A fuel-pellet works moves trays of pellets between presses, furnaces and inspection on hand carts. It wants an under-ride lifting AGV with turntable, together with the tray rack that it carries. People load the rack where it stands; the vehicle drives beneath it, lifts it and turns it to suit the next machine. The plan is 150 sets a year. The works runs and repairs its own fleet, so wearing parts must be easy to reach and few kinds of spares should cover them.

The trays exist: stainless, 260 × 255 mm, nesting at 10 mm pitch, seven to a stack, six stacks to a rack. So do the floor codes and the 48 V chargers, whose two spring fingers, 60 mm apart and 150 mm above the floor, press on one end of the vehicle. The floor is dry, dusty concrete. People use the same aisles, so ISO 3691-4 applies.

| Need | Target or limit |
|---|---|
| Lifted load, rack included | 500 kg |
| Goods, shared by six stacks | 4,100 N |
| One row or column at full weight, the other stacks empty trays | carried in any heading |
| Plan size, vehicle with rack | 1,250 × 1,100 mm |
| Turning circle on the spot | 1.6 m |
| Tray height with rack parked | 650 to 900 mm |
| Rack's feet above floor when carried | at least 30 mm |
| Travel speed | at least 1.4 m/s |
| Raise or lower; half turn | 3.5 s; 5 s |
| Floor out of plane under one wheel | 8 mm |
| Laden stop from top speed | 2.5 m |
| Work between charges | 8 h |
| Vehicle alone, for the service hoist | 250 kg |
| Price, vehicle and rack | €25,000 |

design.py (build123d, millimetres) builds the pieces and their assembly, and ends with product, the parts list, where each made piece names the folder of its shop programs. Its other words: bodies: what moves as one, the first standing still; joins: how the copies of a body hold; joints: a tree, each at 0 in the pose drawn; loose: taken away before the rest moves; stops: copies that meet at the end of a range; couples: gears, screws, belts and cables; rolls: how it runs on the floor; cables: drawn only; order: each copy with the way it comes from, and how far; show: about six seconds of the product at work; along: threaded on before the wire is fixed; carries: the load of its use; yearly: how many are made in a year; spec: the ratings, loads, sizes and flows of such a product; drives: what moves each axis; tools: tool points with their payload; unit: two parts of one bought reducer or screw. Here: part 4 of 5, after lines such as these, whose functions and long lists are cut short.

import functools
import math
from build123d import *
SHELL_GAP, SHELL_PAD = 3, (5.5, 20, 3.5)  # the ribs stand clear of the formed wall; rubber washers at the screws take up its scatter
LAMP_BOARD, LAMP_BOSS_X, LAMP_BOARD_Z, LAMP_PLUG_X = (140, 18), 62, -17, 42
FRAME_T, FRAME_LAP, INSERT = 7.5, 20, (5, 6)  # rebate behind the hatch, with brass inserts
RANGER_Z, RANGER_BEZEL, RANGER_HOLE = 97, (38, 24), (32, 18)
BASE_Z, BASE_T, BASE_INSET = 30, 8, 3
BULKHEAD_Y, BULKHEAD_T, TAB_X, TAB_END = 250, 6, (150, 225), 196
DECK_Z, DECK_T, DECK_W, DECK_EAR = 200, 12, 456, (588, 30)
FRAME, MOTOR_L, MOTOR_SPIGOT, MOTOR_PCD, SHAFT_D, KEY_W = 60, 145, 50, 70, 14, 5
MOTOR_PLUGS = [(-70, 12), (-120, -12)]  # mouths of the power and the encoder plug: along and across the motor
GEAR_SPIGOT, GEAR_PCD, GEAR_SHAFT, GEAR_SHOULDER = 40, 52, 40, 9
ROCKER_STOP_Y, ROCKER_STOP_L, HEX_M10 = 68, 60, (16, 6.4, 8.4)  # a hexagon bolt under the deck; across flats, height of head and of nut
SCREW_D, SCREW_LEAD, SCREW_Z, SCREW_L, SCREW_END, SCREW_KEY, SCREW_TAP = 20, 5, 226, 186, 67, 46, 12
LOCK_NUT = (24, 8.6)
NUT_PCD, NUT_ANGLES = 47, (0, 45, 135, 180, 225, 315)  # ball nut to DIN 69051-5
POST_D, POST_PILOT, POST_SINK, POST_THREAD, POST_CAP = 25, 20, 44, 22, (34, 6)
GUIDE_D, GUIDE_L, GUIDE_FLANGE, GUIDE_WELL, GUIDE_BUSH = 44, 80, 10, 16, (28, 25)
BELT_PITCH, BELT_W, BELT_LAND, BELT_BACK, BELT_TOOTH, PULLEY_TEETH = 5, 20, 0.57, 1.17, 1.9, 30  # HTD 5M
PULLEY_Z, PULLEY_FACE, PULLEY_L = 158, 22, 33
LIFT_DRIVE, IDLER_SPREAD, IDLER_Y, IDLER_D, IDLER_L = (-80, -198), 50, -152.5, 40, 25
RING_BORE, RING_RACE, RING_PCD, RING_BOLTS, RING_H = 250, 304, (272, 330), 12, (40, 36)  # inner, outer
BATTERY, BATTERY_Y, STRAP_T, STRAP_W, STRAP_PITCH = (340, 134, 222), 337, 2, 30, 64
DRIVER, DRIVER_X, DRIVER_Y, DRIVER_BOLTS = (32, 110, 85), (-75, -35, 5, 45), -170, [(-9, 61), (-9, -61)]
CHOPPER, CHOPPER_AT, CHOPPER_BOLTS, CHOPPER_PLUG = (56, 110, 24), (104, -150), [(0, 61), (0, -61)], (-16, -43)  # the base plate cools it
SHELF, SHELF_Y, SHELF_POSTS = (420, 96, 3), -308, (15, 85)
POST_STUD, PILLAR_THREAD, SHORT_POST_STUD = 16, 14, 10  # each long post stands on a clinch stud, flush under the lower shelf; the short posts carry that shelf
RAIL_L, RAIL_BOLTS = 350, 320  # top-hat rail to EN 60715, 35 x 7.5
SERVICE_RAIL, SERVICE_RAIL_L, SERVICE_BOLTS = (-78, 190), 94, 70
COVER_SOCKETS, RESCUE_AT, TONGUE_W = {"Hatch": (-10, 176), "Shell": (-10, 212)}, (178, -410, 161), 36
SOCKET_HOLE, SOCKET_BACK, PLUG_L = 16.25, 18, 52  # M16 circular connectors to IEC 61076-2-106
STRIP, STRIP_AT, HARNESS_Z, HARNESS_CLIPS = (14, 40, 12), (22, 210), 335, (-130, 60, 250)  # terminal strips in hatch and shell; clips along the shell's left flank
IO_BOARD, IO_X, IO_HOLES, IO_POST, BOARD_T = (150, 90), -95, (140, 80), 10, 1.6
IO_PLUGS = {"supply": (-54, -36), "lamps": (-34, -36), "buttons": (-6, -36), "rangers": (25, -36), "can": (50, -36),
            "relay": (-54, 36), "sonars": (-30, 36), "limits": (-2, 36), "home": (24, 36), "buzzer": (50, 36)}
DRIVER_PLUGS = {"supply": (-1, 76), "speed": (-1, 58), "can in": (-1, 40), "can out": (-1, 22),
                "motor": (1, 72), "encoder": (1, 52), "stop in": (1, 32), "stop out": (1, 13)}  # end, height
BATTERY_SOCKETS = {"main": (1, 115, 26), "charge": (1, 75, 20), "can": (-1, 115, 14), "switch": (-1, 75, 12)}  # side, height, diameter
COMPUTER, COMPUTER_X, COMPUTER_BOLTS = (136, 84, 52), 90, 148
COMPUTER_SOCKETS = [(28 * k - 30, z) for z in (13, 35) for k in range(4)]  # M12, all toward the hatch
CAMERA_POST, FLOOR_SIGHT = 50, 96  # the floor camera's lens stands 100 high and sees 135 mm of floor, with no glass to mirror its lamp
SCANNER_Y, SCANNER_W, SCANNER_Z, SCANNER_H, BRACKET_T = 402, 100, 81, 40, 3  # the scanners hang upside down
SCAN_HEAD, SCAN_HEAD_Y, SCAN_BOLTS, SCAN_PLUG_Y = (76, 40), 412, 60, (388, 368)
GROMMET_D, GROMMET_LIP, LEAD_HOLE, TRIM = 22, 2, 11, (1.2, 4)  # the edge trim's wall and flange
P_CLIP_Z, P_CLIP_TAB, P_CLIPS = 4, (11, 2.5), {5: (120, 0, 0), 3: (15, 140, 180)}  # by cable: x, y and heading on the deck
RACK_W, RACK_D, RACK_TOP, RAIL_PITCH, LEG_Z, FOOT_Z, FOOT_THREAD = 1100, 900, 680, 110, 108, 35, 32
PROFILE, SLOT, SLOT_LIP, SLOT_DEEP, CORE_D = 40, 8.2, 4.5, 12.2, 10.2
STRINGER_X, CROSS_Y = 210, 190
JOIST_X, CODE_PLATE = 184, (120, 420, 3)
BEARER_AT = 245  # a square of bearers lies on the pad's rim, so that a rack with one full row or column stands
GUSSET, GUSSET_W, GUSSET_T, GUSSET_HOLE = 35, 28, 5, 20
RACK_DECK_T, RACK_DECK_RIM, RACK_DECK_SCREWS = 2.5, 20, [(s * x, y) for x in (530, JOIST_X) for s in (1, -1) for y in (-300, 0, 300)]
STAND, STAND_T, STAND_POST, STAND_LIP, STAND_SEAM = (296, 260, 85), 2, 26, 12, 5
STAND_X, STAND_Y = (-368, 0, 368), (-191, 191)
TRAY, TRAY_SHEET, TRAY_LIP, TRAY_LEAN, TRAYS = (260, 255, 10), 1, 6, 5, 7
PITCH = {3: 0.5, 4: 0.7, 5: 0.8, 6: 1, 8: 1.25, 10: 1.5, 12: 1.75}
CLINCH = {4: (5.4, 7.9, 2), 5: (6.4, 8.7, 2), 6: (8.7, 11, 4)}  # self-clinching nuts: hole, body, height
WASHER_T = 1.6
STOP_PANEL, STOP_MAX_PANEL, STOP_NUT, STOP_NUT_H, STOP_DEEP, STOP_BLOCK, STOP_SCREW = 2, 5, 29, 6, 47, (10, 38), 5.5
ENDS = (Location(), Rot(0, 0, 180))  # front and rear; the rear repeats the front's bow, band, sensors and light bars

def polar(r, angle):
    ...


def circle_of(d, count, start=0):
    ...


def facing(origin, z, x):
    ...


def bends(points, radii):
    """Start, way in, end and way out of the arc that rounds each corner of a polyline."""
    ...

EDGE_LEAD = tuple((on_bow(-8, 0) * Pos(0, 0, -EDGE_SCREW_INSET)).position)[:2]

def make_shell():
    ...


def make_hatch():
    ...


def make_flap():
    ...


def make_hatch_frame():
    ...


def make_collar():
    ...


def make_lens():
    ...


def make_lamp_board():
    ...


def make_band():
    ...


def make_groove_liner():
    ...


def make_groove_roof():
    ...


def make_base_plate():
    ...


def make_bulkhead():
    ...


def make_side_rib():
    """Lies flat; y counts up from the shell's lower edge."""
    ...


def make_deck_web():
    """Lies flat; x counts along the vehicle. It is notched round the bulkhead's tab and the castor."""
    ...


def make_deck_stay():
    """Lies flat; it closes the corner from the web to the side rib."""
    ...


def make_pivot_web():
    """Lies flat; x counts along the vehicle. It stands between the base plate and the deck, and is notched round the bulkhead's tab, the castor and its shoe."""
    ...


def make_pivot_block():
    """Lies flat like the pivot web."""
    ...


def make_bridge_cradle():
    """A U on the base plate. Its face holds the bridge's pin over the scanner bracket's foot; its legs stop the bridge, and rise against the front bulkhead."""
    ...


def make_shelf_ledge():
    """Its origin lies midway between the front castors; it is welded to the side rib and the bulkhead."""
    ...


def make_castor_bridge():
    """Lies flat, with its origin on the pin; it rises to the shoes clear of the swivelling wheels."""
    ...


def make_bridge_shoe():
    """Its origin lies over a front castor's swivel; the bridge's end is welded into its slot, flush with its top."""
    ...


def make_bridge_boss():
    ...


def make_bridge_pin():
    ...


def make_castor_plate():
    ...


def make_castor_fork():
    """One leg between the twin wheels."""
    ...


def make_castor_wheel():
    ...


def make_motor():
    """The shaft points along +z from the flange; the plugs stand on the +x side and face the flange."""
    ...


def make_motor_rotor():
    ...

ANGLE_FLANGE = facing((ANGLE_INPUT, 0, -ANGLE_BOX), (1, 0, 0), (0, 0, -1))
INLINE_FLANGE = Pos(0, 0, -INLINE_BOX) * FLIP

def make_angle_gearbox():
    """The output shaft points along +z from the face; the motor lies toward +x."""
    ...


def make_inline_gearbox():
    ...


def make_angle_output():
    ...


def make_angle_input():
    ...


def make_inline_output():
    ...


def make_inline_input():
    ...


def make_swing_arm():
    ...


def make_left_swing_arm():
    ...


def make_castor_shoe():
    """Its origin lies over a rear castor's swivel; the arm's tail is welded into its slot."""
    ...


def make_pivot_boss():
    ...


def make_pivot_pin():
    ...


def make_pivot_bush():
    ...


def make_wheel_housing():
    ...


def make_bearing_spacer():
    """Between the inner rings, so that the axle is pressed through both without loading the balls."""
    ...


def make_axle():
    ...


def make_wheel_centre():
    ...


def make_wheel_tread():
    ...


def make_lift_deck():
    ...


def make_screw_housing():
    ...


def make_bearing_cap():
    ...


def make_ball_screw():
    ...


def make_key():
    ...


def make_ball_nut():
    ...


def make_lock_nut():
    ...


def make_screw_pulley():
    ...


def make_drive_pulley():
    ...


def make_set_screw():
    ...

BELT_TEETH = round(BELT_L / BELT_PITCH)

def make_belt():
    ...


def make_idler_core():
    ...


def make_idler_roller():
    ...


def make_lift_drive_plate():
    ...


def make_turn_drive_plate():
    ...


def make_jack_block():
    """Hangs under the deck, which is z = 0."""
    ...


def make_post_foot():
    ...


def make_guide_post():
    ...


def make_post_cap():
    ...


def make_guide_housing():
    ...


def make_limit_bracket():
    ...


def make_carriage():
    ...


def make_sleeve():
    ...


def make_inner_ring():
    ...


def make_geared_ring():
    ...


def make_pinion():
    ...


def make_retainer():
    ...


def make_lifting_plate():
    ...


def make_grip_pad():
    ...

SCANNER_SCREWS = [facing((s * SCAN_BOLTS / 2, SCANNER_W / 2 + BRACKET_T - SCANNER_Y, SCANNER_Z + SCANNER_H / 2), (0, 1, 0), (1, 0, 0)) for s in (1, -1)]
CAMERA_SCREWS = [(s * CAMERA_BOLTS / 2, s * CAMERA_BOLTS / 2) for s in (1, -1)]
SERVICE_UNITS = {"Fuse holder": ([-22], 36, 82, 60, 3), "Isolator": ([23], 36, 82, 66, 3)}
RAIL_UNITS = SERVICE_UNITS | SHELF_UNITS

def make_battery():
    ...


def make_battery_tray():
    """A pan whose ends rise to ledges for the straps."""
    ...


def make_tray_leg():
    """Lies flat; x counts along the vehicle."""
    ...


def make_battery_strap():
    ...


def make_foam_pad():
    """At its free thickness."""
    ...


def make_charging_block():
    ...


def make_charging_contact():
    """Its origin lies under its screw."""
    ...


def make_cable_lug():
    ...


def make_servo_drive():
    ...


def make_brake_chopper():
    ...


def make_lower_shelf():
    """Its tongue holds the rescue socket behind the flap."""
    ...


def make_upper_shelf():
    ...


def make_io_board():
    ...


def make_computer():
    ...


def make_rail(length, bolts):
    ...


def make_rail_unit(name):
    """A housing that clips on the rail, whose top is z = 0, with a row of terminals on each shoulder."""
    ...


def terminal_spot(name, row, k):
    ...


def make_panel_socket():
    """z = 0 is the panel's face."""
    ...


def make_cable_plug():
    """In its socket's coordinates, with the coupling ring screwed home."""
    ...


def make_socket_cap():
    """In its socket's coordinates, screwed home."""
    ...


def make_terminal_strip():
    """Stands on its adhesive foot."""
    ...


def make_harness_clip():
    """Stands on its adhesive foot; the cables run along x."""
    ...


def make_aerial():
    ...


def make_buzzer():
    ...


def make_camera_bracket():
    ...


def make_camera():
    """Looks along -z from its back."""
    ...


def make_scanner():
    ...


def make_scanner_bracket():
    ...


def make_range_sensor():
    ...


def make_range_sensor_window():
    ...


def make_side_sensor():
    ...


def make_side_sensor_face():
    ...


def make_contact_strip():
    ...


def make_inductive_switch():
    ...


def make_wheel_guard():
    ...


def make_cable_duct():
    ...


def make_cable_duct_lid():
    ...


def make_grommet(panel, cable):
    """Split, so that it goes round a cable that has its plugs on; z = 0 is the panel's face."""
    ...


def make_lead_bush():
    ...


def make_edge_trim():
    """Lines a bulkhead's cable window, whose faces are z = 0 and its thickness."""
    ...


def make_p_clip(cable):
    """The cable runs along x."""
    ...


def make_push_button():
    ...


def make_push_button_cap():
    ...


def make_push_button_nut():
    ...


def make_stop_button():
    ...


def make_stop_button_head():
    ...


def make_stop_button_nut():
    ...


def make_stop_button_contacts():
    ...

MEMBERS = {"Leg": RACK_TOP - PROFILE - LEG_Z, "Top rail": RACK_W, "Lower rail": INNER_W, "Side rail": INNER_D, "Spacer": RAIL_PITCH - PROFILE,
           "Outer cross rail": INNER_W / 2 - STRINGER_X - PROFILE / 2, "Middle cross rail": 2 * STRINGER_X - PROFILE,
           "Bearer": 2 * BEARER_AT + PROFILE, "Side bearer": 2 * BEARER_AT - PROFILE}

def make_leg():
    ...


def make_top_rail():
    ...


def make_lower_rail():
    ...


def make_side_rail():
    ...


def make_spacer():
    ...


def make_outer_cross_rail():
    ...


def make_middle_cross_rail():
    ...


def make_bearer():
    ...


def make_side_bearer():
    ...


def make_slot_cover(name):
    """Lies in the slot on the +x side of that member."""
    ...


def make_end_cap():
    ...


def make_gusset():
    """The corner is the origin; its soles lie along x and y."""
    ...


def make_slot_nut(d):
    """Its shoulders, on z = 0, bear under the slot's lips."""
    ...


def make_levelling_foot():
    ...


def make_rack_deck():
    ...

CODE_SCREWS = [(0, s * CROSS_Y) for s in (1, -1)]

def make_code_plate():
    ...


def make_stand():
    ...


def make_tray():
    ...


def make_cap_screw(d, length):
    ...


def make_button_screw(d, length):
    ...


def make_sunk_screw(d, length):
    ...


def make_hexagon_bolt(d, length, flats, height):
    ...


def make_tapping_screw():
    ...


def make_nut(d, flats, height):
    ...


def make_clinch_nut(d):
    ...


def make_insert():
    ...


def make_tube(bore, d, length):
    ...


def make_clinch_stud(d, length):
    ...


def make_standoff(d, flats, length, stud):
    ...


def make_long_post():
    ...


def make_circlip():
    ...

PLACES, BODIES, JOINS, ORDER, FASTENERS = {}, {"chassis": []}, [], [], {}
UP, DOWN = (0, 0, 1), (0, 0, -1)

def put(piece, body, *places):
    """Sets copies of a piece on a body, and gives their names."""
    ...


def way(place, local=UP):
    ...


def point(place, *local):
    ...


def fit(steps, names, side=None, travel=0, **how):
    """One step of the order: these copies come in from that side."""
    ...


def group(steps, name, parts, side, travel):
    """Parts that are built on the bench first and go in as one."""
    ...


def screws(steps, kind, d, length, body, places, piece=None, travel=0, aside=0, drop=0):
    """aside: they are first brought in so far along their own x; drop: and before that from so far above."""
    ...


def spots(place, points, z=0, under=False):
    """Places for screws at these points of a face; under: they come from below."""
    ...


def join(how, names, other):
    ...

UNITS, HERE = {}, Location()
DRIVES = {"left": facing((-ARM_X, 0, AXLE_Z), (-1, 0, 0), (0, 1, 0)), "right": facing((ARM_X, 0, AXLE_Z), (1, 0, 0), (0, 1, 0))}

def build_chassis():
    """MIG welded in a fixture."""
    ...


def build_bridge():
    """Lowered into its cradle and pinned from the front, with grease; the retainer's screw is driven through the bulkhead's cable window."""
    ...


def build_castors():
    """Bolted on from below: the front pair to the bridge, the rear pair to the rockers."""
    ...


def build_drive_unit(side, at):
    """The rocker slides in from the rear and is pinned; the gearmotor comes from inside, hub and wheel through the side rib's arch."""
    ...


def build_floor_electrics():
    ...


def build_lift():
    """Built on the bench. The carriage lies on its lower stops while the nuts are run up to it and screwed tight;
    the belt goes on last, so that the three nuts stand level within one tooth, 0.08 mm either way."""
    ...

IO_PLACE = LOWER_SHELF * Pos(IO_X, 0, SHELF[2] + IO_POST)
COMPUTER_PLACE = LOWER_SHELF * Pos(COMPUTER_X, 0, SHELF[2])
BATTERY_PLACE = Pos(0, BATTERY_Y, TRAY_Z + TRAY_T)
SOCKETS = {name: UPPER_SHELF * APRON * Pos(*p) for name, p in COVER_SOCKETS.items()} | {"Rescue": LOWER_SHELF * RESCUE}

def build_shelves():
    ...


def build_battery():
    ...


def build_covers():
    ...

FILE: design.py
def build_rack():
    body, half = "rack", PROFILE / 2
    x, y, top, low = RACK_W / 2 - half, RACK_D / 2 - half, RACK_TOP - half, RACK_TOP - half - RAIL_PITCH
    bars, gussets, bolts, covers = {}, {}, {}, []
    stages = {"Bearer": 1, "Side bearer": 2}  # they go on when the frame is screwed up
    X, Y, Z = Vector(1, 0, 0), Vector(0, 1, 0), Vector(0, 0, 1)

    def bar(piece, middle, along, comes, *outer):
        start = Vector(middle) - along * (MEMBERS[piece] / 2)
        (name,) = put(piece, body, facing(start, along, Z if along.Z == 0 else X))
        bars[name] = {"start": start, "along": along, "length": MEMBERS[piece], "comes": tuple(comes), "nuts": [], "stage": stages.get(piece, 0)}
        covers.extend((piece, name, facing(start, along, side), tuple(side)) for side in outer)
        return name

    def nut(name, d, at, normal, toward):
        along = bars[name]["along"]
        place = facing(at - normal * SLOT_LIP, normal, toward if abs(toward.dot(along)) > 0.5 else along)
        bars[name]["nuts"].append(((at - bars[name]["start"]).dot(along), put(f"Slot nut M{d}", body, place)))

    def gusset(corner, first, a, second, b, comes=None):
        """In the corner of two bars: it lies along a on the first, and along b on the second."""
        corner, stage = Vector(corner), bars[second]["stage"]
        gussets.setdefault(stage, []).append((put("Gusset", body, facing(corner, a.cross(b), a)), tuple(comes or (a + b).normalized())))
        for name, along, normal in ((first, a, b), (second, b, a)):
            nut(name, 8, corner + along * GUSSET_HOLE, normal, -along)
            bolts.setdefault(stage, []).append(facing(corner + along * GUSSET_HOLE + normal * GUSSET_T, normal, along))

    def end_frame(e):
        upper = bar("Top rail", (0, e * y, top), X, Y * e, Y * e)
        legs = {s: bar("Leg", (s * x, e * y, LEG_Z + MEMBERS["Leg"] / 2), Z, Y * e, Y * e, X * s) for s in (1, -1)}
        lower = bar("Lower rail", (0, e * y, low), X, Y * e, Y * e)
        spacer = bar("Spacer", (0, e * y, (top + low) / 2), Z, Y * e, Y * e)
        for s, leg in legs.items():
            for rail, z in ((upper, top), (lower, low)):
                gusset((s * (x - half), e * y, z - half), rail, X * -s, leg, -Z)
        gusset((e * half, e * y, top - half), upper, X * e, spacer, -Z, Y * e)
        gusset((e * half, e * y, low + half), lower, X * e, spacer, Z, Y * e)
        return {"upper": upper, "lower": lower, **legs}

    frames = {-1: end_frame(-1)}
    sides = {(s, z): bar("Side rail", (s * x, 0, z), Y, Y, X * s) for s in (1, -1) for z in (top, low)}
    joists = {s: bar("Side rail", (s * JOIST_X, 0, top), Y, Y) for s in (1, -1)}
    stringers = {s: bar("Side rail", (s * STRINGER_X, 0, low), Y, Y) for s in (1, -1)}
    frames[1] = end_frame(1)
    side_bearers = {s: bar("Side bearer", (s * BEARER_AT, 0, low - PROFILE), Y, -Z) for s in (1, -1)}
    for e, frame in frames.items():
        middle = bar("Middle cross rail", (0, e * CROSS_Y, low), X, -Z)
        nut(middle, 6, Vector(0, e * CROSS_Y, low + half), Z, X)
        bearer = bar("Bearer", (0, e * BEARER_AT, low - PROFILE), X, -Z)
        for s in (1, -1):
            outer = bar("Outer cross rail", (s * (x + STRINGER_X) / 2, e * CROSS_Y, low), X, Z)
            for z in (top, low):
                gusset((s * x, e * (y - half), z - half), sides[s, z], Y * -e, frame[s], -Z)
            for t in (1, -1):
                gusset((s * JOIST_X + t * half, e * (y - half), top), joists[s], Y * -e, frame["upper"], X * t)
                gusset((s * STRINGER_X + t * half, e * (y - half), low), stringers[s], Y * -e, frame["lower"], X * t)
            gusset((s * (STRINGER_X - half), e * (CROSS_Y + half), low), stringers[s], Y * e, middle, X * -s)
            gusset((s * (STRINGER_X + half), e * (CROSS_Y + half), low), stringers[s], Y * e, outer, X * s)
            gusset((s * (x - half), e * (CROSS_Y + half), low), sides[s, low], Y * e, outer, X * -s)
            gusset((s * STRINGER_X, e * (BEARER_AT - half), low - half), stringers[s], Y * -e, bearer, -Z)
            gusset((s * (BEARER_AT + half), e * CROSS_Y, low - half), outer, X * s, side_bearers[s], -Z)
    for px, py in RACK_DECK_SCREWS:
        s = 1 if px > 0 else -1
        nut(joists[s] if px == s * JOIST_X else sides[s, top], 6, Vector(px, py, RACK_TOP), Z, Y)

    steps = []
    for stage in sorted(bolts):
        for name, b in [item for item in bars.items() if item[1]["stage"] == stage]:  # the nuts slide into each bar from its nearer end before it goes in
            bench = []
            fit(bench, [name])
            for at, names in sorted(b["nuts"], key=lambda n: abs(n[0] - b["length"] / 2)):
                near = at < b["length"] / 2
                fit(bench, names, tuple(b["along"] * (-1 if near else 1)), round((at if near else b["length"] - at) + 16))
            steps.append({"group": name.lower(), "steps": bench})
            fit(steps, ["@" + name.lower()], *((b["comes"], 45) if len(steps) > 1 else ()))
        for names, side in gussets[stage]:
            fit(steps, names, side, 36)
        screws(steps, "Cap", 8, 16, body, [b for b in bolts[stage] if way(b, (1, 0, 0))[2]], travel=50)
        screws(steps, "Cap", 8, 16, body, [b for b in bolts[stage] if way(b)[2]], aside=30)
        level = [b for b in bolts[stage] if not way(b)[2] and not way(b, (1, 0, 0))[2]]
        for z, drop in ((top, 60), (low, -120)):
            screws(steps, "Cap", 8, 16, body, [b for b in level if round(b.position.Z) == z], aside=30, drop=drop)
    fit(steps, put("Code plate", body, Pos(0, 0, low + half)), UP, 120)
    screws(steps, "Button", 6, 12, body, spots(HERE, CODE_SCREWS, low + half + CODE_PLATE[2]))
    for e, frame in frames.items():
        for s in (1, -1):
            join("press", fit(steps, put("End cap", body, facing((s * RACK_W / 2, e * y, top), X * s, Z)), (s, 0, 0), 15), frame["upper"])
            bench = []
            fit(bench, put("Levelling foot", body, Pos(s * x, e * y, FOOT_Z)))
            fit(bench, put("Nut M12", body, Pos(s * x, e * y, LEG_Z - 10.8)), UP, 42)
            group(steps, f"foot {len(PLACES['Levelling foot'])}", bench, DOWN, 32)
    bench, stands = [], [Pos(sx, sy, RACK_TOP + RACK_DECK_T) for sy in STAND_Y for sx in STAND_X]
    (deck,) = fit(bench, put("Rack deck", body, Pos(0, 0, RACK_TOP)))
    under = join("weld", fit(bench, put("Stand", body, *stands), UP, 10), deck)  # TIG stitches
    group(steps, "deck", bench, UP, 10)
    screws(steps, "Button", 6, 12, body, spots(HERE, RACK_DECK_SCREWS, RACK_TOP + RACK_DECK_T))
    group(ORDER, "rack", steps, UP, 470)
    for piece, name, place, side in covers:
        join("snap", fit(ORDER, put(f"{piece} slot cover", body, place), side, 10), name)
    for k in range(TRAYS):
        trays = fit(ORDER, put("Tray", body, *[p * Pos(0, 0, STAND[2] + k * TRAY[2]) for p in stands]), UP, 15)
        JOINS.extend([a, b, "rests"] for a, b in zip(trays, under))
        under = trays


build_chassis()
for hand, place in DRIVES.items():
    build_drive_unit(hand, place)
build_bridge()
build_castors()
build_floor_electrics()
build_shelves()
build_lift()
build_battery()
build_covers()
build_rack()


def copies(piece, shape):
    return [shape.moved(place) for place in PLACES[piece]]


if __name__ == "__main__":
    assembly = Compound(children=[
        *copies("Base plate", make_base_plate()),  # Base plate
        *copies("Bulkhead", make_bulkhead()),  # Bulkhead
        *copies("Castor bridge", make_castor_bridge()),  # Castor bridge
        *copies("Bridge shoe", make_bridge_shoe()),  # Bridge shoe
        *copies("Bridge boss", make_bridge_boss()),  # Bridge boss
        *copies("Bridge pin", make_bridge_pin()),  # Bridge pin
        *copies("Bridge cradle", make_bridge_cradle()),  # Bridge cradle
        *copies("Shelf ledge", make_shelf_ledge()),  # Shelf ledge
        *copies("Deck web", make_deck_web()),  # Deck web
        *copies("Deck stay", make_deck_stay()),  # Deck stay
        *copies("Pivot web", make_pivot_web()),  # Pivot web
        *copies("Tray leg", make_tray_leg()),  # Tray leg
        *copies("Side rib", make_side_rib()),  # Side rib
        *copies("Sensor cable grommet", make_grommet(BULKHEAD_T, 3)),  # Sensor cable grommet
        *copies("Edge trim", make_edge_trim()),  # Edge trim
        *copies("Lead bush", make_lead_bush()),  # Lead bush
        *copies("Castor plate", make_castor_plate()),  # Castor plate
        *copies("Castor fork", make_castor_fork()),  # Castor fork
        *copies("Castor wheel", make_castor_wheel()),  # Castor wheel
        *copies("Swing arm", make_swing_arm()),  # Swing arm
        *copies("Left swing arm", make_left_swing_arm()),  # Left swing arm
        *copies("Pivot boss", make_pivot_boss()),  # Pivot boss
        *copies("Castor shoe", make_castor_shoe()),  # Castor shoe
        *copies("Pivot pin", make_pivot_pin()),  # Pivot pin
        *copies("Wheel gearbox", make_angle_gearbox()),  # Wheel gearbox
        *copies("Wheel gearbox output", make_angle_output()),  # Wheel gearbox output
        *copies("Wheel gearbox input", make_angle_input()),  # Wheel gearbox input
        *copies("Motor", make_motor()),  # Motor
        *copies("Motor rotor", make_motor_rotor()),  # Motor rotor
        *copies("Wheel housing", make_wheel_housing()),  # Wheel housing
        *copies("Wheel bearing outer", make_tube(34.1, 52, 15)),  # Wheel bearing outer
        *copies("Wheel bearing inner", make_tube(25, 33.6, 15)),  # Wheel bearing inner
        *copies("Bearing spacer", make_bearing_spacer()),  # Bearing spacer
        *copies("Axle", make_axle()),  # Axle
        *copies("Circlip", make_circlip()),  # Circlip
        *copies("Wheel centre", make_wheel_centre()),  # Wheel centre
        *copies("Wheel tread", make_wheel_tread()),  # Wheel tread
        *copies("Pivot block", make_pivot_block()),  # Pivot block
        *copies("Pivot bush", make_pivot_bush()),  # Pivot bush
        *copies("Washer M8", make_tube(8.4, 16, WASHER_T)),  # Washer M8
        *copies("Camera post", make_standoff(5, 8, CAMERA_POST, 8)),  # Camera post
        *copies("Camera bracket", make_camera_bracket()),  # Camera bracket
        *copies("Code camera", make_camera()),  # Code camera
        *copies("Servo drive", make_servo_drive()),  # Servo drive
        *copies("Brake chopper", make_brake_chopper()),  # Brake chopper
        *copies("Scanner bracket", make_scanner_bracket()),  # Scanner bracket
        *copies("Laser scanner", make_scanner()),  # Laser scanner
        *copies("Contact strip", make_contact_strip()),  # Contact strip
        *copies("Lift deck", make_lift_deck()),  # Lift deck
        *copies("Motor cable grommet", make_grommet(DECK_T, 8)),  # Motor cable grommet
        *copies("Encoder cable grommet", make_grommet(DECK_T, 6)),  # Encoder cable grommet
        *copies("P-clip 5", make_p_clip(5)),  # P-clip 5
        *copies("P-clip 3", make_p_clip(3)),  # P-clip 3
        *copies("Rocker stop", make_hexagon_bolt(10, ROCKER_STOP_L, *HEX_M10[:2])),  # Rocker stop
        *copies("Nut M10", make_nut(10, HEX_M10[0], HEX_M10[2])),  # Nut M10
        *copies("Jack block", make_jack_block()),  # Jack block
        *copies("Screw housing", make_screw_housing()),  # Screw housing
        *copies("Screw bearing outer", make_tube(22.2, 35, 11)),  # Screw bearing outer
        *copies("Screw bearing inner", make_tube(15, 22, 11)),  # Screw bearing inner
        *copies("Bearing cap", make_bearing_cap()),  # Bearing cap
        *copies("Ball screw", make_ball_screw()),  # Ball screw
        *copies("Ball nut", make_ball_nut()),  # Ball nut
        *copies("Lock nut", make_lock_nut()),  # Lock nut
        *copies("Key", make_key()),  # Key
        *copies("Screw pulley", make_screw_pulley()),  # Screw pulley
        *copies("Screw pulley set screw", make_set_screw()),  # Screw pulley set screw
        *copies("Lift drive plate", make_lift_drive_plate()),  # Lift drive plate
        *copies("Washer M6", make_tube(6.4, 12, WASHER_T)),  # Washer M6
        *copies("Lift gearbox", make_angle_gearbox()),  # Lift gearbox
        *copies("Lift gearbox output", make_angle_output()),  # Lift gearbox output
        *copies("Lift gearbox input", make_angle_input()),  # Lift gearbox input
        *copies("Drive pulley", make_drive_pulley()),  # Drive pulley
        *copies("Drive pulley set screw", make_set_screw()),  # Drive pulley set screw
        *copies("Idler spacer", make_tube(8.4, 15, DECK_Z - PULLEY_Z - IDLER_L)),  # Idler spacer
        *copies("Idler core", make_idler_core()),  # Idler core
        *copies("Idler roller", make_idler_roller()),  # Idler roller
        *copies("Belt", make_belt()),  # Belt
        *copies("Post foot", make_post_foot()),  # Post foot
        *copies("Guide post", make_guide_post()),  # Guide post
        *copies("Post cap", make_post_cap()),  # Post cap
        *copies("Limit bracket", make_limit_bracket()),  # Limit bracket
        *copies("Inductive switch", make_inductive_switch()),  # Inductive switch
        *copies("Switch nut", make_nut(12, 18, 6)),  # Switch nut
        *copies("Wheel guard", make_wheel_guard()),  # Wheel guard
        *copies("Cable duct", make_cable_duct()),  # Cable duct
        *copies("Cable duct lid", make_cable_duct_lid()),  # Cable duct lid
        *copies("Carriage", make_carriage()),  # Carriage
        *copies("Guide housing", make_guide_housing()),  # Guide housing
        *copies("Guide bush", make_tube(POST_D + 0.06, *GUIDE_BUSH)),  # Guide bush
        *copies("Turn drive plate", make_turn_drive_plate()),  # Turn drive plate
        *copies("Turn gearbox", make_inline_gearbox()),  # Turn gearbox
        *copies("Turn gearbox output", make_inline_output()),  # Turn gearbox output
        *copies("Turn gearbox input", make_inline_input()),  # Turn gearbox input
        *copies("Pinion", make_pinion()),  # Pinion
        *copies("Retainer", make_retainer()),  # Retainer
        *copies("Slewing ring inner", make_inner_ring()),  # Slewing ring inner
        *copies("Slewing ring gear", make_geared_ring()),  # Slewing ring gear
        *copies("Post stud", make_clinch_stud(6, POST_STUD)),  # Post stud
        *copies("Short post", make_standoff(6, 10, SHELF_POSTS[0], SHORT_POST_STUD)),  # Short post
        *copies("Lower shelf", make_lower_shelf()),  # Lower shelf
        *copies("Clinch nut M4", make_clinch_nut(4)),  # Clinch nut M4
        *copies("Board post", make_standoff(3, 5.5, IO_POST, 6)),  # Board post
        *copies("IO board", make_io_board()),  # IO board
        *copies("Computer", make_computer()),  # Computer
        *copies("Long post", make_long_post()),  # Long post
        *copies("Upper shelf", make_upper_shelf()),  # Upper shelf
        *copies("Clinch nut M5", make_clinch_nut(5)),  # Clinch nut M5
        *copies("Clinch nut M6", make_clinch_nut(6)),  # Clinch nut M6
        *copies("Rail", make_rail(RAIL_L, RAIL_BOLTS)),  # Rail
        *copies("Service rail", make_rail(SERVICE_RAIL_L, SERVICE_BOLTS)),  # Service rail
        *copies("Fuse holder", make_rail_unit("Fuse holder")),  # Fuse holder
        *copies("Isolator", make_rail_unit("Isolator")),  # Isolator
        *copies("Contactor", make_rail_unit("Contactor")),  # Contactor
        *copies("Distributor", make_rail_unit("Distributor")),  # Distributor
        *copies("Converter", make_rail_unit("Converter")),  # Converter
        *copies("Terminal row", make_rail_unit("Terminal row")),  # Terminal row
        *copies("Safety relay", make_rail_unit("Safety relay")),  # Safety relay
        *copies("Aerial", make_aerial()),  # Aerial
        *copies("Buzzer", make_buzzer()),  # Buzzer
        *copies("Hatch socket", make_panel_socket()),  # Hatch socket
        *copies("Hatch socket nut", make_nut(16, 19, 3)),  # Hatch socket nut
        *copies("Shell socket", make_panel_socket()),  # Shell socket
        *copies("Shell socket nut", make_nut(16, 19, 3)),  # Shell socket nut
        *copies("Rescue socket", make_panel_socket()),  # Rescue socket
        *copies("Rescue socket nut", make_nut(16, 19, 3)),  # Rescue socket nut
        *copies("Rescue cap", make_socket_cap()),  # Rescue cap
        *copies("Hatch plug", make_cable_plug()),  # Hatch plug
        *copies("Shell plug", make_cable_plug()),  # Shell plug
        *copies("Terminal strip", make_terminal_strip()),  # Terminal strip
        *copies("Harness clip", make_harness_clip()),  # Harness clip
        *copies("Battery tray", make_battery_tray()),  # Battery tray
        *copies("Charging block", make_charging_block()),  # Charging block
        *copies("Charging contact", make_charging_contact()),  # Charging contact
        *copies("Clinch stud M5", make_clinch_stud(5, 16)),  # Clinch stud M5
        *copies("Cable lug", make_cable_lug()),  # Cable lug
        *copies("Spring washer", make_tube(5.3, 11, 1.2)),  # Spring washer
        *copies("Nut M5", make_nut(5, 8, 4.7)),  # Nut M5
        *copies("Battery", make_battery()),  # Battery
        *copies("Battery strap", make_battery_strap()),  # Battery strap
        *copies("Foam pad", make_foam_pad()),  # Foam pad
        *copies("Band", make_band()),  # Band
        *copies("Groove liner", make_groove_liner()),  # Groove liner
        *copies("Groove roof", make_groove_roof()),  # Groove roof
        *copies("Range sensor", make_range_sensor()),  # Range sensor
        *copies("Range sensor window", make_range_sensor_window()),  # Range sensor window
        *copies("Side sensor", make_side_sensor()),  # Side sensor
        *copies("Side sensor face", make_side_sensor_face()),  # Side sensor face
        *copies("Sleeve", make_sleeve()),  # Sleeve
        *copies("Shell pad", make_tube(*SHELL_PAD)),  # Shell pad
        *copies("Shell", make_shell()),  # Shell
        *copies("Hatch frame", make_hatch_frame()),  # Hatch frame
        *copies("Insert", make_insert()),  # Insert
        *copies("Collar", make_collar()),  # Collar
        *copies("Lens", make_lens()),  # Lens
        *copies("Lamp board", make_lamp_board()),  # Lamp board
        *copies("Tapping screw", make_tapping_screw()),  # Tapping screw
        *copies("Stop button", make_stop_button()),  # Stop button
        *copies("Stop button head", make_stop_button_head()),  # Stop button head
        *copies("Stop button nut", make_stop_button_nut()),  # Stop button nut
        *copies("Stop button contacts", make_stop_button_contacts()),  # Stop button contacts
        *copies("Hatch", make_hatch()),  # Hatch
        *copies("Push button", make_push_button()),  # Push button
        *copies("Push button cap", make_push_button_cap()),  # Push button cap
        *copies("Push button nut", make_push_button_nut()),  # Push button nut
        *copies("Flap", make_flap()),  # Flap
        *copies("Lifting plate", make_lifting_plate()),  # Lifting plate
        *copies("Grip pad", make_grip_pad()),  # Grip pad
        *copies("Top rail", make_top_rail()),  # Top rail
        *copies("Leg", make_leg()),  # Leg
        *copies("Lower rail", make_lower_rail()),  # Lower rail

        *copies("Spacer", make_spacer()),  # Spacer
        *copies("Gusset", make_gusset()),  # Gusset
        *copies("Slot nut M8", make_slot_nut(8)),  # Slot nut M8
        *copies("Side rail", make_side_rail()),  # Side rail
        *copies("Middle cross rail", make_middle_cross_rail()),  # Middle cross rail
        *copies("Slot nut M6", make_slot_nut(6)),  # Slot nut M6
        *copies("Bearer", make_bearer()),  # Bearer
        *copies("Side bearer", make_side_bearer()),  # Side bearer
        *copies("Outer cross rail", make_outer_cross_rail()),  # Outer cross rail
        *copies("Code plate", make_code_plate()),  # Code plate
        *copies("End cap", make_end_cap()),  # End cap
        *copies("Levelling foot", make_levelling_foot()),  # Levelling foot
        *copies("Nut M12", make_nut(12, 18, 10.8)),  # Nut M12
        *copies("Rack deck", make_rack_deck()),  # Rack deck
        *copies("Stand", make_stand()),  # Stand
        *copies("Top rail slot cover", make_slot_cover("Top rail")),  # Top rail slot cover
        *copies("Leg slot cover", make_slot_cover("Leg")),  # Leg slot cover
        *copies("Lower rail slot cover", make_slot_cover("Lower rail")),  # Lower rail slot cover
        *copies("Spacer slot cover", make_slot_cover("Spacer")),  # Spacer slot cover
        *copies("Side rail slot cover", make_slot_cover("Side rail")),  # Side rail slot cover
        *copies("Tray", make_tray()),  # Tray
        *copies("Cap screw M4x16", make_cap_screw(4, 16)),  # Cap screw M4x16
        *copies("Cap screw M5x20", make_cap_screw(5, 20)),  # Cap screw M5x20
        *copies("Cap screw M5x25", make_cap_screw(5, 25)),  # Cap screw M5x25
        *copies("Cap screw M8x25", make_cap_screw(8, 25)),  # Cap screw M8x25
        *copies("Cap screw M8x20", make_cap_screw(8, 20)),  # Cap screw M8x20
        *copies("Cap screw M4x8", make_cap_screw(4, 8)),  # Cap screw M4x8
        *copies("Cap screw M5x10", make_cap_screw(5, 10)),  # Cap screw M5x10
        *copies("Cap screw M4x10", make_cap_screw(4, 10)),  # Cap screw M4x10
        *copies("Button screw M4x16", make_button_screw(4, 16)),  # Button screw M4x16
        *copies("Button screw M4x10", make_button_screw(4, 10)),  # Button screw M4x10
        *copies("Cap screw M6x30", make_cap_screw(6, 30)),  # Cap screw M6x30
        *copies("Cap screw M6x20", make_cap_screw(6, 20)),  # Cap screw M6x20
        *copies("Sunk screw M5x16", make_sunk_screw(5, 16)),  # Sunk screw M5x16
        *copies("Cap screw M8x55", make_cap_screw(8, 55)),  # Cap screw M8x55
        *copies("Cap screw M10x45", make_cap_screw(10, 45)),  # Cap screw M10x45
        *copies("Cap screw M5x12", make_cap_screw(5, 12)),  # Cap screw M5x12
        *copies("Cap screw M6x25", make_cap_screw(6, 25)),  # Cap screw M6x25
        *copies("Cap screw M8x45", make_cap_screw(8, 45)),  # Cap screw M8x45
        *copies("Cap screw M10x25", make_cap_screw(10, 25)),  # Cap screw M10x25
        *copies("Cap screw M3x6", make_cap_screw(3, 6)),  # Cap screw M3x6
        *copies("Button screw M5x6", make_button_screw(5, 6)),  # Button screw M5x6
        *copies("Cap screw M6x12", make_cap_screw(6, 12)),  # Cap screw M6x12
        *copies("Button screw M5x16", make_button_screw(5, 16)),  # Button screw M5x16
        *copies("Button screw M5x10", make_button_screw(5, 10)),  # Button screw M5x10
        *copies("Button screw M4x12", make_button_screw(4, 12)),  # Button screw M4x12
        *copies("Shell screw", make_sunk_screw(5, 12)),  # Shell screw
        *copies("Hatch screw", make_sunk_screw(4, 10)),  # Hatch screw
        *copies("Sunk screw M8x25", make_sunk_screw(8, 25)),  # Sunk screw M8x25
        *copies("Cap screw M8x16", make_cap_screw(8, 16)),  # Cap screw M8x16
        *copies("Button screw M6x12", make_button_screw(6, 12)),  # Button screw M6x12
    ])


def made(folder, material, finish, **more):
    return {"folder": folder, "material": material, "finish": finish, **more}


def bought(name, material, finish, grams, *threads, **more):
    return {"bought": name, "material": material, "finish": finish, "grams": grams, **({"threads": list(threads)} if threads else {}), **more}


def thread(d, place, z0, z1, male=False, pitch=None):
    """A thread along the z of a place."""
    return {"male": male, "d": d, "pitch": pitch or PITCH[d], "from": point(place, 0, 0, z0), "to": point(place, 0, 0, z1)}


def gearbox_pieces(kind, name, flange, grams):
    holes = [thread(5, p, 0, -12) for p in spots(HERE, circle_of(GEAR_PCD, 4, 45))] + [thread(4, p, 0, -12) for p in spots(flange, circle_of(MOTOR_PCD, 4, 45))]
    return {f"{kind} gearbox": bought(name, "steel", "grey steel", grams, *holes),
            f"{kind} gearbox output": bought(name, "steel", "bright steel", 300, thread(5, HERE, GEAR_SHAFT, GEAR_SHAFT - 14)),
            f"{kind} gearbox input": bought(name, "steel", "bright steel", 110)}


def pulley_pieces(piece, bore):
    name = f"timing pulley HTD 5M, {PULLEY_TEETH} teeth, {BELT_W} mm belt, bore {bore}, keyway"
    return {piece: bought(name, "aluminium 6061", "aluminium", 115, thread(5, Pos(0, 16, PULLEY_L - 4) * Rot(-90, 0, 0), 0, bore / 2 - 16)),
            f"{piece} set screw": bought(name, "steel", "black steel", 1, thread(5, HERE, 0, -8, True))}


def socket_pieces(kind, poles):
    name = f"keyed circular panel socket M16, {poles} poles, 24 V"
    pieces = {f"{kind} socket": bought(name, "brass", "nickel", 18, thread(16, HERE, -12, 0, True, 1), thread(16, HERE, 2, 12, True, 0.75)),
              f"{kind} socket nut": bought(name, "brass", "nickel", 3, thread(16, HERE, 0, 3, False, 1))}
    if kind in COVER_SOCKETS:
        pieces[f"{kind} plug"] = bought(f"keyed circular cable plug M16, {poles} poles, 24 V", "brass", "nickel", 30, thread(16, HERE, 4, 12, False, 0.75))
    return pieces


def standoff(d, flats, length, stud, grams):
    return bought(f"male-female hexagon standoff M{d} x {length} + {stud}, {flats} across flats, steel", "steel", "zinc steel", grams, thread(d, HERE, 0, -stud, True), thread(d, HERE, length, length - 2 * d))


S235, S355, DC01, STAINLESS, PROFILE_ALLOY = "mild steel S235", "structural steel S355", "steel DC01", "stainless steel 304", "aluminium 6063-T6"
YELLOW, BLUE, GREY = "#e3cf12 paint", "#0f78c8 paint", "dark grey paint"
MOTOR = "servo motor 48 V 400 W, 1.27 N m at 3000 rpm, 60 mm flange, 24 V holding brake 1.3 N m that bears emergency stops of 500 J, multi-turn safety encoder with sin/cos tracks"
BALL_SCREW = f"ball screw and nut 20 x 5, thread {SCREW_L} long, 15.2 kN, flange tapped M6, end tapped M5"
SLEWING_RING = "four-point slewing bearing 250 x 366 x 50, sealed, external gear module 3 with 120 teeth, hardened"
CASTOR = "twin-wheel AGV swivel castor, top plate 100 x 85, two 100 x 25 polyurethane wheels, 32 trail, 400 kg"
WHEEL = "polyurethane drive wheel 200 x 50 on a cast-iron centre, pilot 40, six holes on 54, 800 kg"
IDLER = "smooth back idler 40 x 24 on two ball bearings, bore 8"
ANGULAR = "angular contact ball bearing 7202, 15 x 35 x 11, sealed"
BUTTON = "panel push button 19 mm, momentary, flush, black cap, 5 A"
STOP = "emergency stop button 22 mm, 40 mm head, twist release, 2 NC"
RANGE_SENSOR, SIDE_SENSOR = "snap-in infrared range sensor 24 V 0.5 W", "snap-in ultrasonic sensor 24 V 0.5 W"
DUCTING = "slotted wiring duct 40 x 40 with lid, PVC"

PIECES = {
    "Shell": made("shell", "ABS", YELLOW),
    "Hatch": made("hatch", "ABS", YELLOW),
    "Flap": made("flap", "ABS", YELLOW),
    "Hatch frame": made("hatch_frame", "ABS", "black plastic"),
    "Collar": made("collar", "aluminium 6061-T4", "gloss black paint"),
    "Lens": made("lens", "PC", "#8cff5a plastic"),
    "Lamp board": made("lamp_board", "FR4", "white"),
    "Band": made("band", S235, BLUE),
    "Groove liner": made("groove_liner", S235, BLUE),
    "Groove roof": made("groove_roof", S235, BLUE),
    "Base plate": made("base_plate", S235, GREY),
    "Bulkhead": made("bulkhead", S235, GREY),
    "Side rib": made("side_rib", S235, GREY),
    "Deck web": made("deck_web", S235, GREY),
    "Deck stay": made("deck_stay", S235, GREY),
    "Castor bridge": made("castor_bridge", S355, "zinc steel"),
    "Bridge shoe": made("bridge_shoe", S355, "zinc steel"),
    "Bridge boss": made("bridge_boss", S355, "zinc steel"),
    "Bridge pin": made("bridge_pin", "alloy steel 42CrMo4", "blackened steel"),
    "Bridge cradle": made("bridge_cradle", S235, GREY),
    "Shelf ledge": made("shelf_ledge", S235, GREY),
    "Pivot web": made("pivot_web", S235, GREY),
    "Pivot block": made("pivot_block", S235, GREY),
    "Tray leg": made("tray_leg", S235, GREY),
    "Swing arm": made("swing_arm", S355, "zinc steel"),
    "Left swing arm": made("left_swing_arm", S355, "zinc steel"),
    "Castor shoe": made("castor_shoe", S355, "zinc steel"),
    "Pivot boss": made("pivot_boss", S355, "zinc steel"),
    "Pivot pin": made("pivot_pin", "alloy steel 42CrMo4", "blackened steel"),
    "Wheel housing": made("wheel_housing", "aluminium 6061-T6", "aluminium"),
    "Axle": made("axle", "alloy steel 42CrMo4", "blackened steel"),
    "Bearing spacer": made("bearing_spacer", "free-cutting steel 11SMnPb30", "blackened steel"),
    "Lift deck": made("lift_deck", S235, "zinc steel"),
    "Screw housing": made("screw_housing", "steel C45", "blackened steel"),
    "Bearing cap": made("bearing_cap", S235, "zinc steel"),
    "Lift drive plate": made("lift_drive_plate", S235, "zinc steel"),
    "Turn drive plate": made("turn_drive_plate", S235, "zinc steel"),
    "Jack block": made("jack_block", S235, "zinc steel"),
    "Wheel guard": made("wheel_guard", "galvanised steel DX51D", "zinc steel"),
    "Post foot": made("post_foot", "free-cutting steel 11SMnPb30", "blackened steel"),
    "Guide post": made("guide_post", "hardened shaft steel", "chrome"),
    "Post cap": made("post_cap", "free-cutting steel 11SMnPb30", "zinc steel"),
    "Guide housing": made("guide_housing", "aluminium 6061-T6", "aluminium"),
    "Limit bracket": made("limit_bracket", S235, "zinc steel"),
    "Carriage": made("carriage", "aluminium 6061-T6", "aluminium"),
    "Sleeve": made("sleeve", DC01, "#1e211e paint"),
    "Pinion": made("pinion", "alloy steel 42CrMo4", "blackened steel"),
    "Retainer": made("retainer", "free-cutting steel 11SMnPb30", "zinc steel"),
    "Lifting plate": made("lifting_plate", S235, "black paint"),
    "Grip pad": made("grip_pad", "rubber NBR", "black rubber"),
    "Camera bracket": made("camera_bracket", DC01, "black paint"),
    "Scanner bracket": made("scanner_bracket", S235, "black paint"),
    "Lower shelf": made("lower_shelf", "galvanised steel DX51D", "zinc steel"),
    "Upper shelf": made("upper_shelf", "galvanised steel DX51D", "zinc steel"),
    "IO board": made("io_board", "FR4", "green"),
    "Battery tray": made("battery_tray", S235, GREY),
    "Battery strap": made("battery_strap", "galvanised steel DX51D", "zinc steel"),
    "Charging block": made("charging_block", "acetal (POM)", "black plastic"),
    "Charging contact": made("charging_contact", "copper", "nickel"),
    **{name: made(name.lower().replace(" ", "_"), PROFILE_ALLOY, "aluminium") for name in MEMBERS},
    "Leg": made("leg", PROFILE_ALLOY, "aluminium", threads=[thread(12, HERE, 0, FOOT_THREAD)]),
    "Rack deck": made("rack_deck", STAINLESS, "stainless steel"),
    "Stand": made("stand", STAINLESS, "stainless steel"),
    "Tray": bought("nesting pellet tray 260 x 255 x 10", STAINLESS, "stainless steel", 570, prop=True),
    "Code plate": made("code_plate", "aluminium 5052-H32", "aluminium"),
    "Motor": bought(MOTOR, "aluminium", "black paint", 1350),
    "Motor rotor": bought(MOTOR, "steel", "bright steel", 400),
    **gearbox_pieces("Wheel", "right-angle planetary gearbox 20:1, size 60, 44 N m rated, 70 N m peak, lip seal", ANGLE_FLANGE, 1500),
    **gearbox_pieces("Lift", "right-angle planetary gearbox 10:1, size 60, 25 N m, lip seal", ANGLE_FLANGE, 1300),
    **gearbox_pieces("Turn", "planetary gearbox 20:1, size 60, 44 N m, 1.5 kN radial, lip seal", INLINE_FLANGE, 800),
    "Wheel centre": bought(WHEEL, "cast iron", "grey paint", 2500),
    "Wheel tread": bought(WHEEL, "polyurethane", "#a8401e plastic", 390),
    "Wheel bearing outer": {"bought": "BEARING 6205"},
    "Wheel bearing inner": {"bought": "BEARING 6205"},
    "Circlip": bought("shaft circlip DIN 471 25 x 1.2, groove 23.9 x 1.3", "spring steel", "blackened spring steel", 1.838),
    "Pivot bush": bought("flanged bronze bush 20 x 24 x 20, flange 28 x 2", "bronze", "bronze", 26),
    "Castor plate": bought(CASTOR, "steel", "zinc steel", 520),
    "Castor fork": bought(CASTOR, "steel", "zinc steel", 620),
    "Castor wheel": bought(CASTOR, "polyurethane", "#a8401e plastic", 320),
    "Ball screw": bought(BALL_SCREW, "bearing steel", "bright steel", 520, thread(15, HERE, -35, -21, True, 1), thread(5, HERE, -SCREW_END, SCREW_TAP - SCREW_END)),
    "Ball nut": bought(BALL_SCREW, "bearing steel", "grey steel", 338, *[thread(6, Pos(*polar(NUT_PCD / 2, a)), 0, -10) for a in NUT_ANGLES]),
    "Screw bearing outer": bought(ANGULAR, "bearing steel", "bright steel", 30),
    "Screw bearing inner": bought(ANGULAR, "bearing steel", "bright steel", 16),
    "Lock nut": bought("self-locking slotted nut GUK M15 x 1, nylon ring", "steel", "zinc steel", 12, thread(15, HERE, 0, LOCK_NUT[1], False, 1)),
    "Key": bought("parallel key DIN 6885 A 4 x 4 x 20", "steel", "bright steel", 2.4),
    **pulley_pieces("Screw pulley", 12),
    **pulley_pieces("Drive pulley", SHAFT_D),
    "Belt": bought(f"timing belt round-tooth 5 mm, {BELT_W} wide, endless, {BELT_TEETH * BELT_PITCH} long, {BELT_TEETH} teeth", "rubber", "black rubber", 95, flexible=True),
    "Idler core": bought(IDLER, "steel", "bright steel", 50),
    "Idler roller": bought(IDLER, "aluminium", "aluminium", 55),
    "Idler spacer": bought("spacer sleeve 8.4 x 15 x 17, steel", "steel", "zinc steel", 16),
    "Guide bush": bought("wrapped composite bush 25 x 28 x 25", "mild steel strip with sintered bronze and PTFE lining", "bronze", 23),
    "Slewing ring inner": bought(SLEWING_RING, "bearing steel", "grey steel", 6700),
    "Slewing ring gear": bought(SLEWING_RING, "bearing steel", "grey steel", 7400, *[thread(8, Pos(*p), RING_H[1], RING_H[1] - 20) for p in circle_of(RING_PCD[1], RING_BOLTS)]),
    **{f"Washer M{d}": {"bought": f"ISO7089 M{d}"} for d in (6, 8)},
    **{f"Clinch nut M{d}": {"bought": f"CLINCH M{d}"} for d in CLINCH},
    "Insert": {"bought": f"INSERT M4x{INSERT[1]}"},
    "Clinch stud M5": {"bought": "STUD M5x16"},
    "Nut M5": {"bought": "ISO4032 M5"},
    "Rocker stop": {"bought": f"ISO4017 M10x{ROCKER_STOP_L}"},
    "Nut M10": {"bought": "ISO4032 M10"},
    "Shell pad": bought("self-adhesive rubber washer 5.5 x 20 x 3.5, 40 Shore A", "rubber", "black rubber", 1),
    "Spring washer": bought("conical spring washer DIN 6796 5, 5.3 x 11 x 1.2", "spring steel", "zinc steel", 0.7),  # drawn flat, as tightened
    "Inductive switch": bought("inductive proximity switch M12 x 1, 24 V, 4 mm range on all metals (factor 1)", "brass", "nickel", 35, thread(12, HERE, -1.5, -73, True, 1)),
    "Switch nut": {"bought": "ISO4035 M12x1"},
    "Battery": bought("LiFePO4 battery pack 48 V 30 Ah, 100 A peak, with protection (BMS), fuse, thermistors, CAN and an input for an on/off button", "steel", "#2a3442 paint", 16000),
    "Foam pad": bought("self-adhesive EPDM foam pad 40 x 30 x 5", "foam", "black rubber", 1),
    "Servo drive": bought("servo drive 48 V, 15 A, 35 A peak, CAN, safe stop 1 and safe torque off inputs, sin/cos encoder output, 24 V brake output with its own supply and release inputs",
                          "aluminium", "black paint", 400),
    "Brake chopper": bought("brake chopper for a 48 V bus with built-in resistor, switches at 56 V, takes 1500 J a stop", "aluminium", "grey aluminium", 280),
    "Computer": bought("fanless navigation computer 24 V 15 W with inertial unit, CAN and fleet radio", "aluminium", "grey aluminium", 700),
    "Rail": bought("top-hat rail EN 60715, 35 x 7.5 x 350", "steel", "zinc steel", 120),
    "Service rail": bought("top-hat rail EN 60715, 35 x 7.5 x 94", "steel", "zinc steel", 32),
    "Fuse holder": bought("two-pole rail fuse holder with 63 A DC fuses 14 x 51", "PA6", "white plastic", 190),
    "Isolator": bought("two-pole rail isolator switch 63 A DC, lockable", "PA6", "light grey plastic", 160),
    "Contactor": bought("two-pole safety contactor 80 A DC with pre-charge circuit and mirror contact, 24 V coil", "PA6", "dark grey plastic", 480),
    "Distributor": bought("two-pole rail distribution block 100 A with five 25 A fused ways", "PA6", "grey plastic", 240),
    "Converter": bought("rail DC converter 48 V to 24 V 150 W, input fused 6 A", "aluminium", "blue plastic", 380),
    "Terminal row": bought("rail terminal row 24 V 10 A, fused", "PA6", "grey plastic", 90),
    "Safety relay": bought("configurable two-channel safety relay 24 V 7 W with speed monitor for three sin/cos encoders, inputs for stop buttons, contact strips and scanners, "
                           "monitored or automatic reset for each, instant and delayed safe outputs, and safe outputs that choose two scanners' fields", "PA6", "yellow plastic", 450),
    **socket_pieces("Hatch", 12),
    **socket_pieces("Shell", 8),
    **socket_pieces("Rescue", 2),
    "Rescue cap": bought("screw-on dust cap for an M16 circular socket", "PA6", "black plastic", 2, thread(16, HERE, 4, 12, False, 0.75)),
    "Terminal strip": bought("spring terminal strip, 12 ways, 24 V 6 A, on an adhesive foot", "PA6", "grey plastic", 9),
    "Harness clip": bought("self-adhesive clip for three 4 mm cables", "PA6", "white plastic", 2),
    "Aerial": bought("stub aerial 2.4 and 5 GHz, M6 stud", "ABS", "black plastic", 25, thread(6, HERE, 0, -7, True)),
    "Buzzer": bought("warning buzzer 24 V 0.5 W, M6 stud", "ABS", "black plastic", 20, thread(6, HERE, 0, -7, True)),
    "Code camera": bought("code-reading camera with polarised ring lamp, IP65, 24 V 4 W, Ethernet", "aluminium", "black paint", 190, *[thread(4, Pos(*p), 0, -8) for p in CAMERA_SCREWS]),
    "Laser scanner": bought("safety laser scanner 24 V 4 W, IEC 61496 type 3, 3 m protective field, 70 ms, eight fields chosen by two-channel inputs, two safe outputs and Ethernet", "PC", "black plastic", 670,
                            *[thread(5, p, -BRACKET_T, -BRACKET_T - 9) for p in SCANNER_SCREWS]),
    "Range sensor": bought(RANGE_SENSOR, "PA6", "nickel", 14),
    "Range sensor window": bought(RANGE_SENSOR, "PC", "black plastic", 1),
    "Side sensor": bought(SIDE_SENSOR, "PA6", "white plastic", 30),
    "Side sensor face": bought(SIDE_SENSOR, "PA6", "grey plastic", 2),
    "Contact strip": bought("safety contact strip 46 x 14 on a carrier rail, bent R580, 610 long, switches after 2 mm, 14 mm overtravel, 8k2 end resistor", "rubber", "black rubber", 430),
    "Cable duct": bought(DUCTING, "PVC", "grey plastic", 80),
    "Cable duct lid": bought(DUCTING, "PVC", "grey plastic", 50),
    **{f"{kind} cable grommet": bought(f"split rubber grommet for a {GROMMET_D} mm hole, {panel} mm panel, grips a {d} mm cable", "rubber", "black rubber", 7)
       for kind, panel, d in (("Motor", DECK_T, 8), ("Encoder", DECK_T, 6), ("Sensor", BULKHEAD_T, 3))},
    "Lead bush": bought(f"rubber cable bush for an {LEAD_HOLE} mm hole, grips a 3 mm cable", "rubber", "black rubber", 1),
    "Edge trim": bought("rubber edge trim, U section for 6 mm plate, 480 long", "rubber", "black rubber", 12, flexible=True),
    **{f"P-clip {d}": bought(f"nylon P-clip for a {d} mm cable, M4", "PA6", "white plastic", 1) for d in P_CLIPS},
    "Cable lug": bought("ring cable lug 6 mm2, M5", "copper", "tin", 3),
    "Push button": bought(BUTTON, STAINLESS, "stainless steel", 22, thread(19, HERE, 0, -16, True, 1)),
    "Push button cap": bought(BUTTON, "PA6", "black plastic", 2),
    "Push button nut": bought(BUTTON, "brass", "nickel", 4, thread(19, HERE, 0, 3, False, 1)),
    "Stop button": bought(STOP, "PA6", "black plastic", 14, thread(22, HERE, -13, -0.5, True, 1.5)),
    "Stop button head": bought(STOP, "PA6", "red plastic", 14),
    "Stop button nut": bought(STOP, "PA6", "grey plastic", 4, thread(22, HERE, -STOP_PANEL - STOP_NUT_H, -STOP_PANEL, False, 1.5)),
    "Stop button contacts": bought(STOP, "PA6", "grey plastic", 28),
    "Post stud": {"bought": f"STUD M6x{POST_STUD}"},
    "Short post": standoff(6, 10, SHELF_POSTS[0], SHORT_POST_STUD, 10),
    "Long post": bought(f"female-female hexagon standoff M6 x {SHELF_POSTS[1]}, 10 across flats, steel", "steel", "zinc steel", 51,
                        thread(6, HERE, 0, PILLAR_THREAD), thread(6, HERE, SHELF_POSTS[1], SHELF_POSTS[1] - PILLAR_THREAD)),
    "Board post": standoff(3, 5.5, IO_POST, 6, 2),
    "Camera post": standoff(5, 8, CAMERA_POST, 8, 20),
    "Tapping screw": {"bought": "TAPPING 2.9x9.5"},
    "Gusset": bought("die-cast corner bracket 35 x 35 x 28 for slot 8 profile", "aluminium", "aluminium", 30),
    **{f"Slot nut M{d}": bought(f"T-slot nut for profile, slot 8, M{d}, steel", "mild steel", "zinc steel", 13, thread(d, HERE, 1.2, -6.4)) for d in (6, 8)},
    **{f"{name} slot cover": bought(f"slot cover strip for slot 8, PVC, {MEMBERS[name]:g} long", "PVC", "black plastic", round(0.024 * MEMBERS[name]), flexible=True) for name in MEMBERS if f"{name} slot cover" in PLACES},
    "End cap": bought("end cap 40 x 40 for slot 8 profile", "PA6", "black plastic", 5),
    "Levelling foot": bought("levelling foot M12 x 80, steel base 50, 800 kg", "steel", "chrome", 210, thread(12, HERE, 27, 100, True)),
    "Nut M12": {"bought": "ISO4032 M12"},
    **{name: {"bought": size, **({"finish": YELLOW} if name in ("Shell screw", "Hatch screw") else {})} for name, size in FASTENERS.items()},
}


def hinge(name, on, at, axis, moves=None, **more):
    return {"name": name, "type": "hinge", "on": on, "moves": moves or name, "at": at, "axis": axis, **more}


def motor_drive(joint, rotor, rated, peak, speed):
    return {"joint": joint, "by": UNITS[rotor]["by"], "rated": rated, "peak": peak, "speed": speed, "brake": True}


def reduction(rotor, output, ratio):
    return {"follows": rotor, "drive": output, "ratio": ratio, "between": UNITS[rotor]["gears"], "unit": True}


ACROSS, ARMS = (1, 0, 0), {"left": "Left swing arm-1", "right": "Swing arm-1"}

# ---------------------------------------------------------------- cables

BEND = 3.6  # radius of a cable's bends, in diameters


def mouth(place, at, toward):
    """Where a cable leaves its plug, and which way."""
    return Vector(point(place, *at)), Vector(way(place, toward))


def terminal(name, row, k, copy=0):
    """On the shelf the cables rise from the shoulders; on the apron they leave at the top and the bottom."""
    _, _, d, h, _ = RAIL_UNITS[name]
    x, y = terminal_spot(name, row, k)
    return mouth(PLACES[name][copy], *(((x, row * d / 2, 30), (0, row, 0)) if name in SERVICE_UNITS else ((x, y, h - 14), UP)))


def battery_socket(name, y=0):
    side, z, _ = BATTERY_SOCKETS[name]
    return mouth(BATTERY_PLACE, (side * (BATTERY[0] / 2 + 18), y, z), (side, 0, 0))


def drive_plug(k, name):
    end, z = DRIVER_PLUGS[name]
    return mouth(PLACES["Servo drive"][k], (7, end * (DRIVER[1] / 2 + 10), z), (0, end, 0))


def motor_plug(rotor, k):
    z, y = MOTOR_PLUGS[k]
    return mouth(UNITS[rotor]["motor"], (FRAME / 2 + 9, y, z), UP)


def computer_socket(k):
    x, z = COMPUTER_SOCKETS[k]
    return mouth(COMPUTER_PLACE, (x, -COMPUTER[1] / 2 - 6, z), (0, -1, 0))


def scanner_socket(k, side, row=0):
    return mouth(ENDS[k], (side * (SCANNER_W / 2 + 8), -SCAN_PLUG_Y[row], SCANNER_Z + SCANNER_H / 2), (side, 0, 0))


def socket_back(name, x=0, y=0):
    return mouth(SOCKETS[name], (x, y, -SOCKET_BACK), DOWN)


def cover_plug(name):
    return mouth(SOCKETS[name], (0, 0, PLUG_L), UP)


def strip_way(k, x, y):
    return mouth(PLACES["Terminal strip"][k], (x, y, STRIP[2]), UP)


def io_plug(name, x=0):
    return mouth(IO_PLACE * Pos(*IO_PLUGS[name]), (x, 0, BOARD_T), UP)


def lamp_plug(k, side):
    return mouth(PLACES["Lamp board"][k], (side * LAMP_PLUG_X, 0, 0), DOWN)


def stop_terminal(k, end):
    return mouth(PLACES["Stop button"][k], (STOP_BLOCK[0] / 2, end * (STOP_BLOCK[1] / 2 - 6), 8 - STOP_DEEP), (0, end, 0))


def strip_lead(k):
    return mouth(ENDS[k], (*EDGE_LEAD, BASE_Z), UP)


LEADS = {"Cable lug": ((19, 0, 3.5), (1, 0, 0)), "Brake chopper": ((*CHOPPER_PLUG, CHOPPER[2] + 6), UP), "Code camera": ((0, 0, 14), UP), "Inductive switch": ((0, 0, -80), DOWN),
         "Push button": ((0, 0, -37), DOWN), "Range sensor": ((0.15 - RANGER_HOLE[0] / 2, 0, -11), (-1, 0, 0)),
         "Side sensor": ((0, 0, -16), DOWN), "Aerial": ((0, 0, -7), DOWN), "Buzzer": ((0, -14, 8), (0, -1, 0))}


def lead(piece, k=0, x=0):
    return mouth(PLACES[piece][k] * Pos(x, 0), *LEADS[piece])


def cable(d, colour, start, first, corners, last, end, body="chassis"):
    """Leaves one plug straight for the first length, rounds the corners and runs straight into the other plug.
    A body's name among the corners: the cable hangs free there, and what follows stays with that body."""
    runs = [(body, [start[0], start[0] + start[1] * first])]
    for corner in corners:
        if isinstance(corner, str):
            runs.append((corner, []))
        else:
            runs[-1][1].append(Vector(corner))
    runs[-1][1].extend([end[0] + end[1] * last, end[0]])
    through = []
    for body, points in runs:
        marks = [(points[0], points[1] - points[0])]
        for (a, u, b, v), corner in zip(bends(points, [BEND * d] * len(points)), points[1:]):
            sag = BEND * d * (1 / math.cos(math.radians(u.get_angle(v)) / 2) - 1)
            marks += [(a, u), (corner + (v - u).normalized() * sag, u + v), (b, v)]
        marks.append((points[-1], points[-1] - points[-2]))
        through += [[body, [round(c, 2) for c in p], [round(c, 3) for c in w.normalized()]] for p, w in marks]
    return {"d": d, "finish": f"{colour} rubber", "through": through}


FRONT, REAR = BOTTOM, TOP = -1, 1
LEFT, RIGHT, LIFT, TURN = 0, 2, 1, 3  # the servo drives
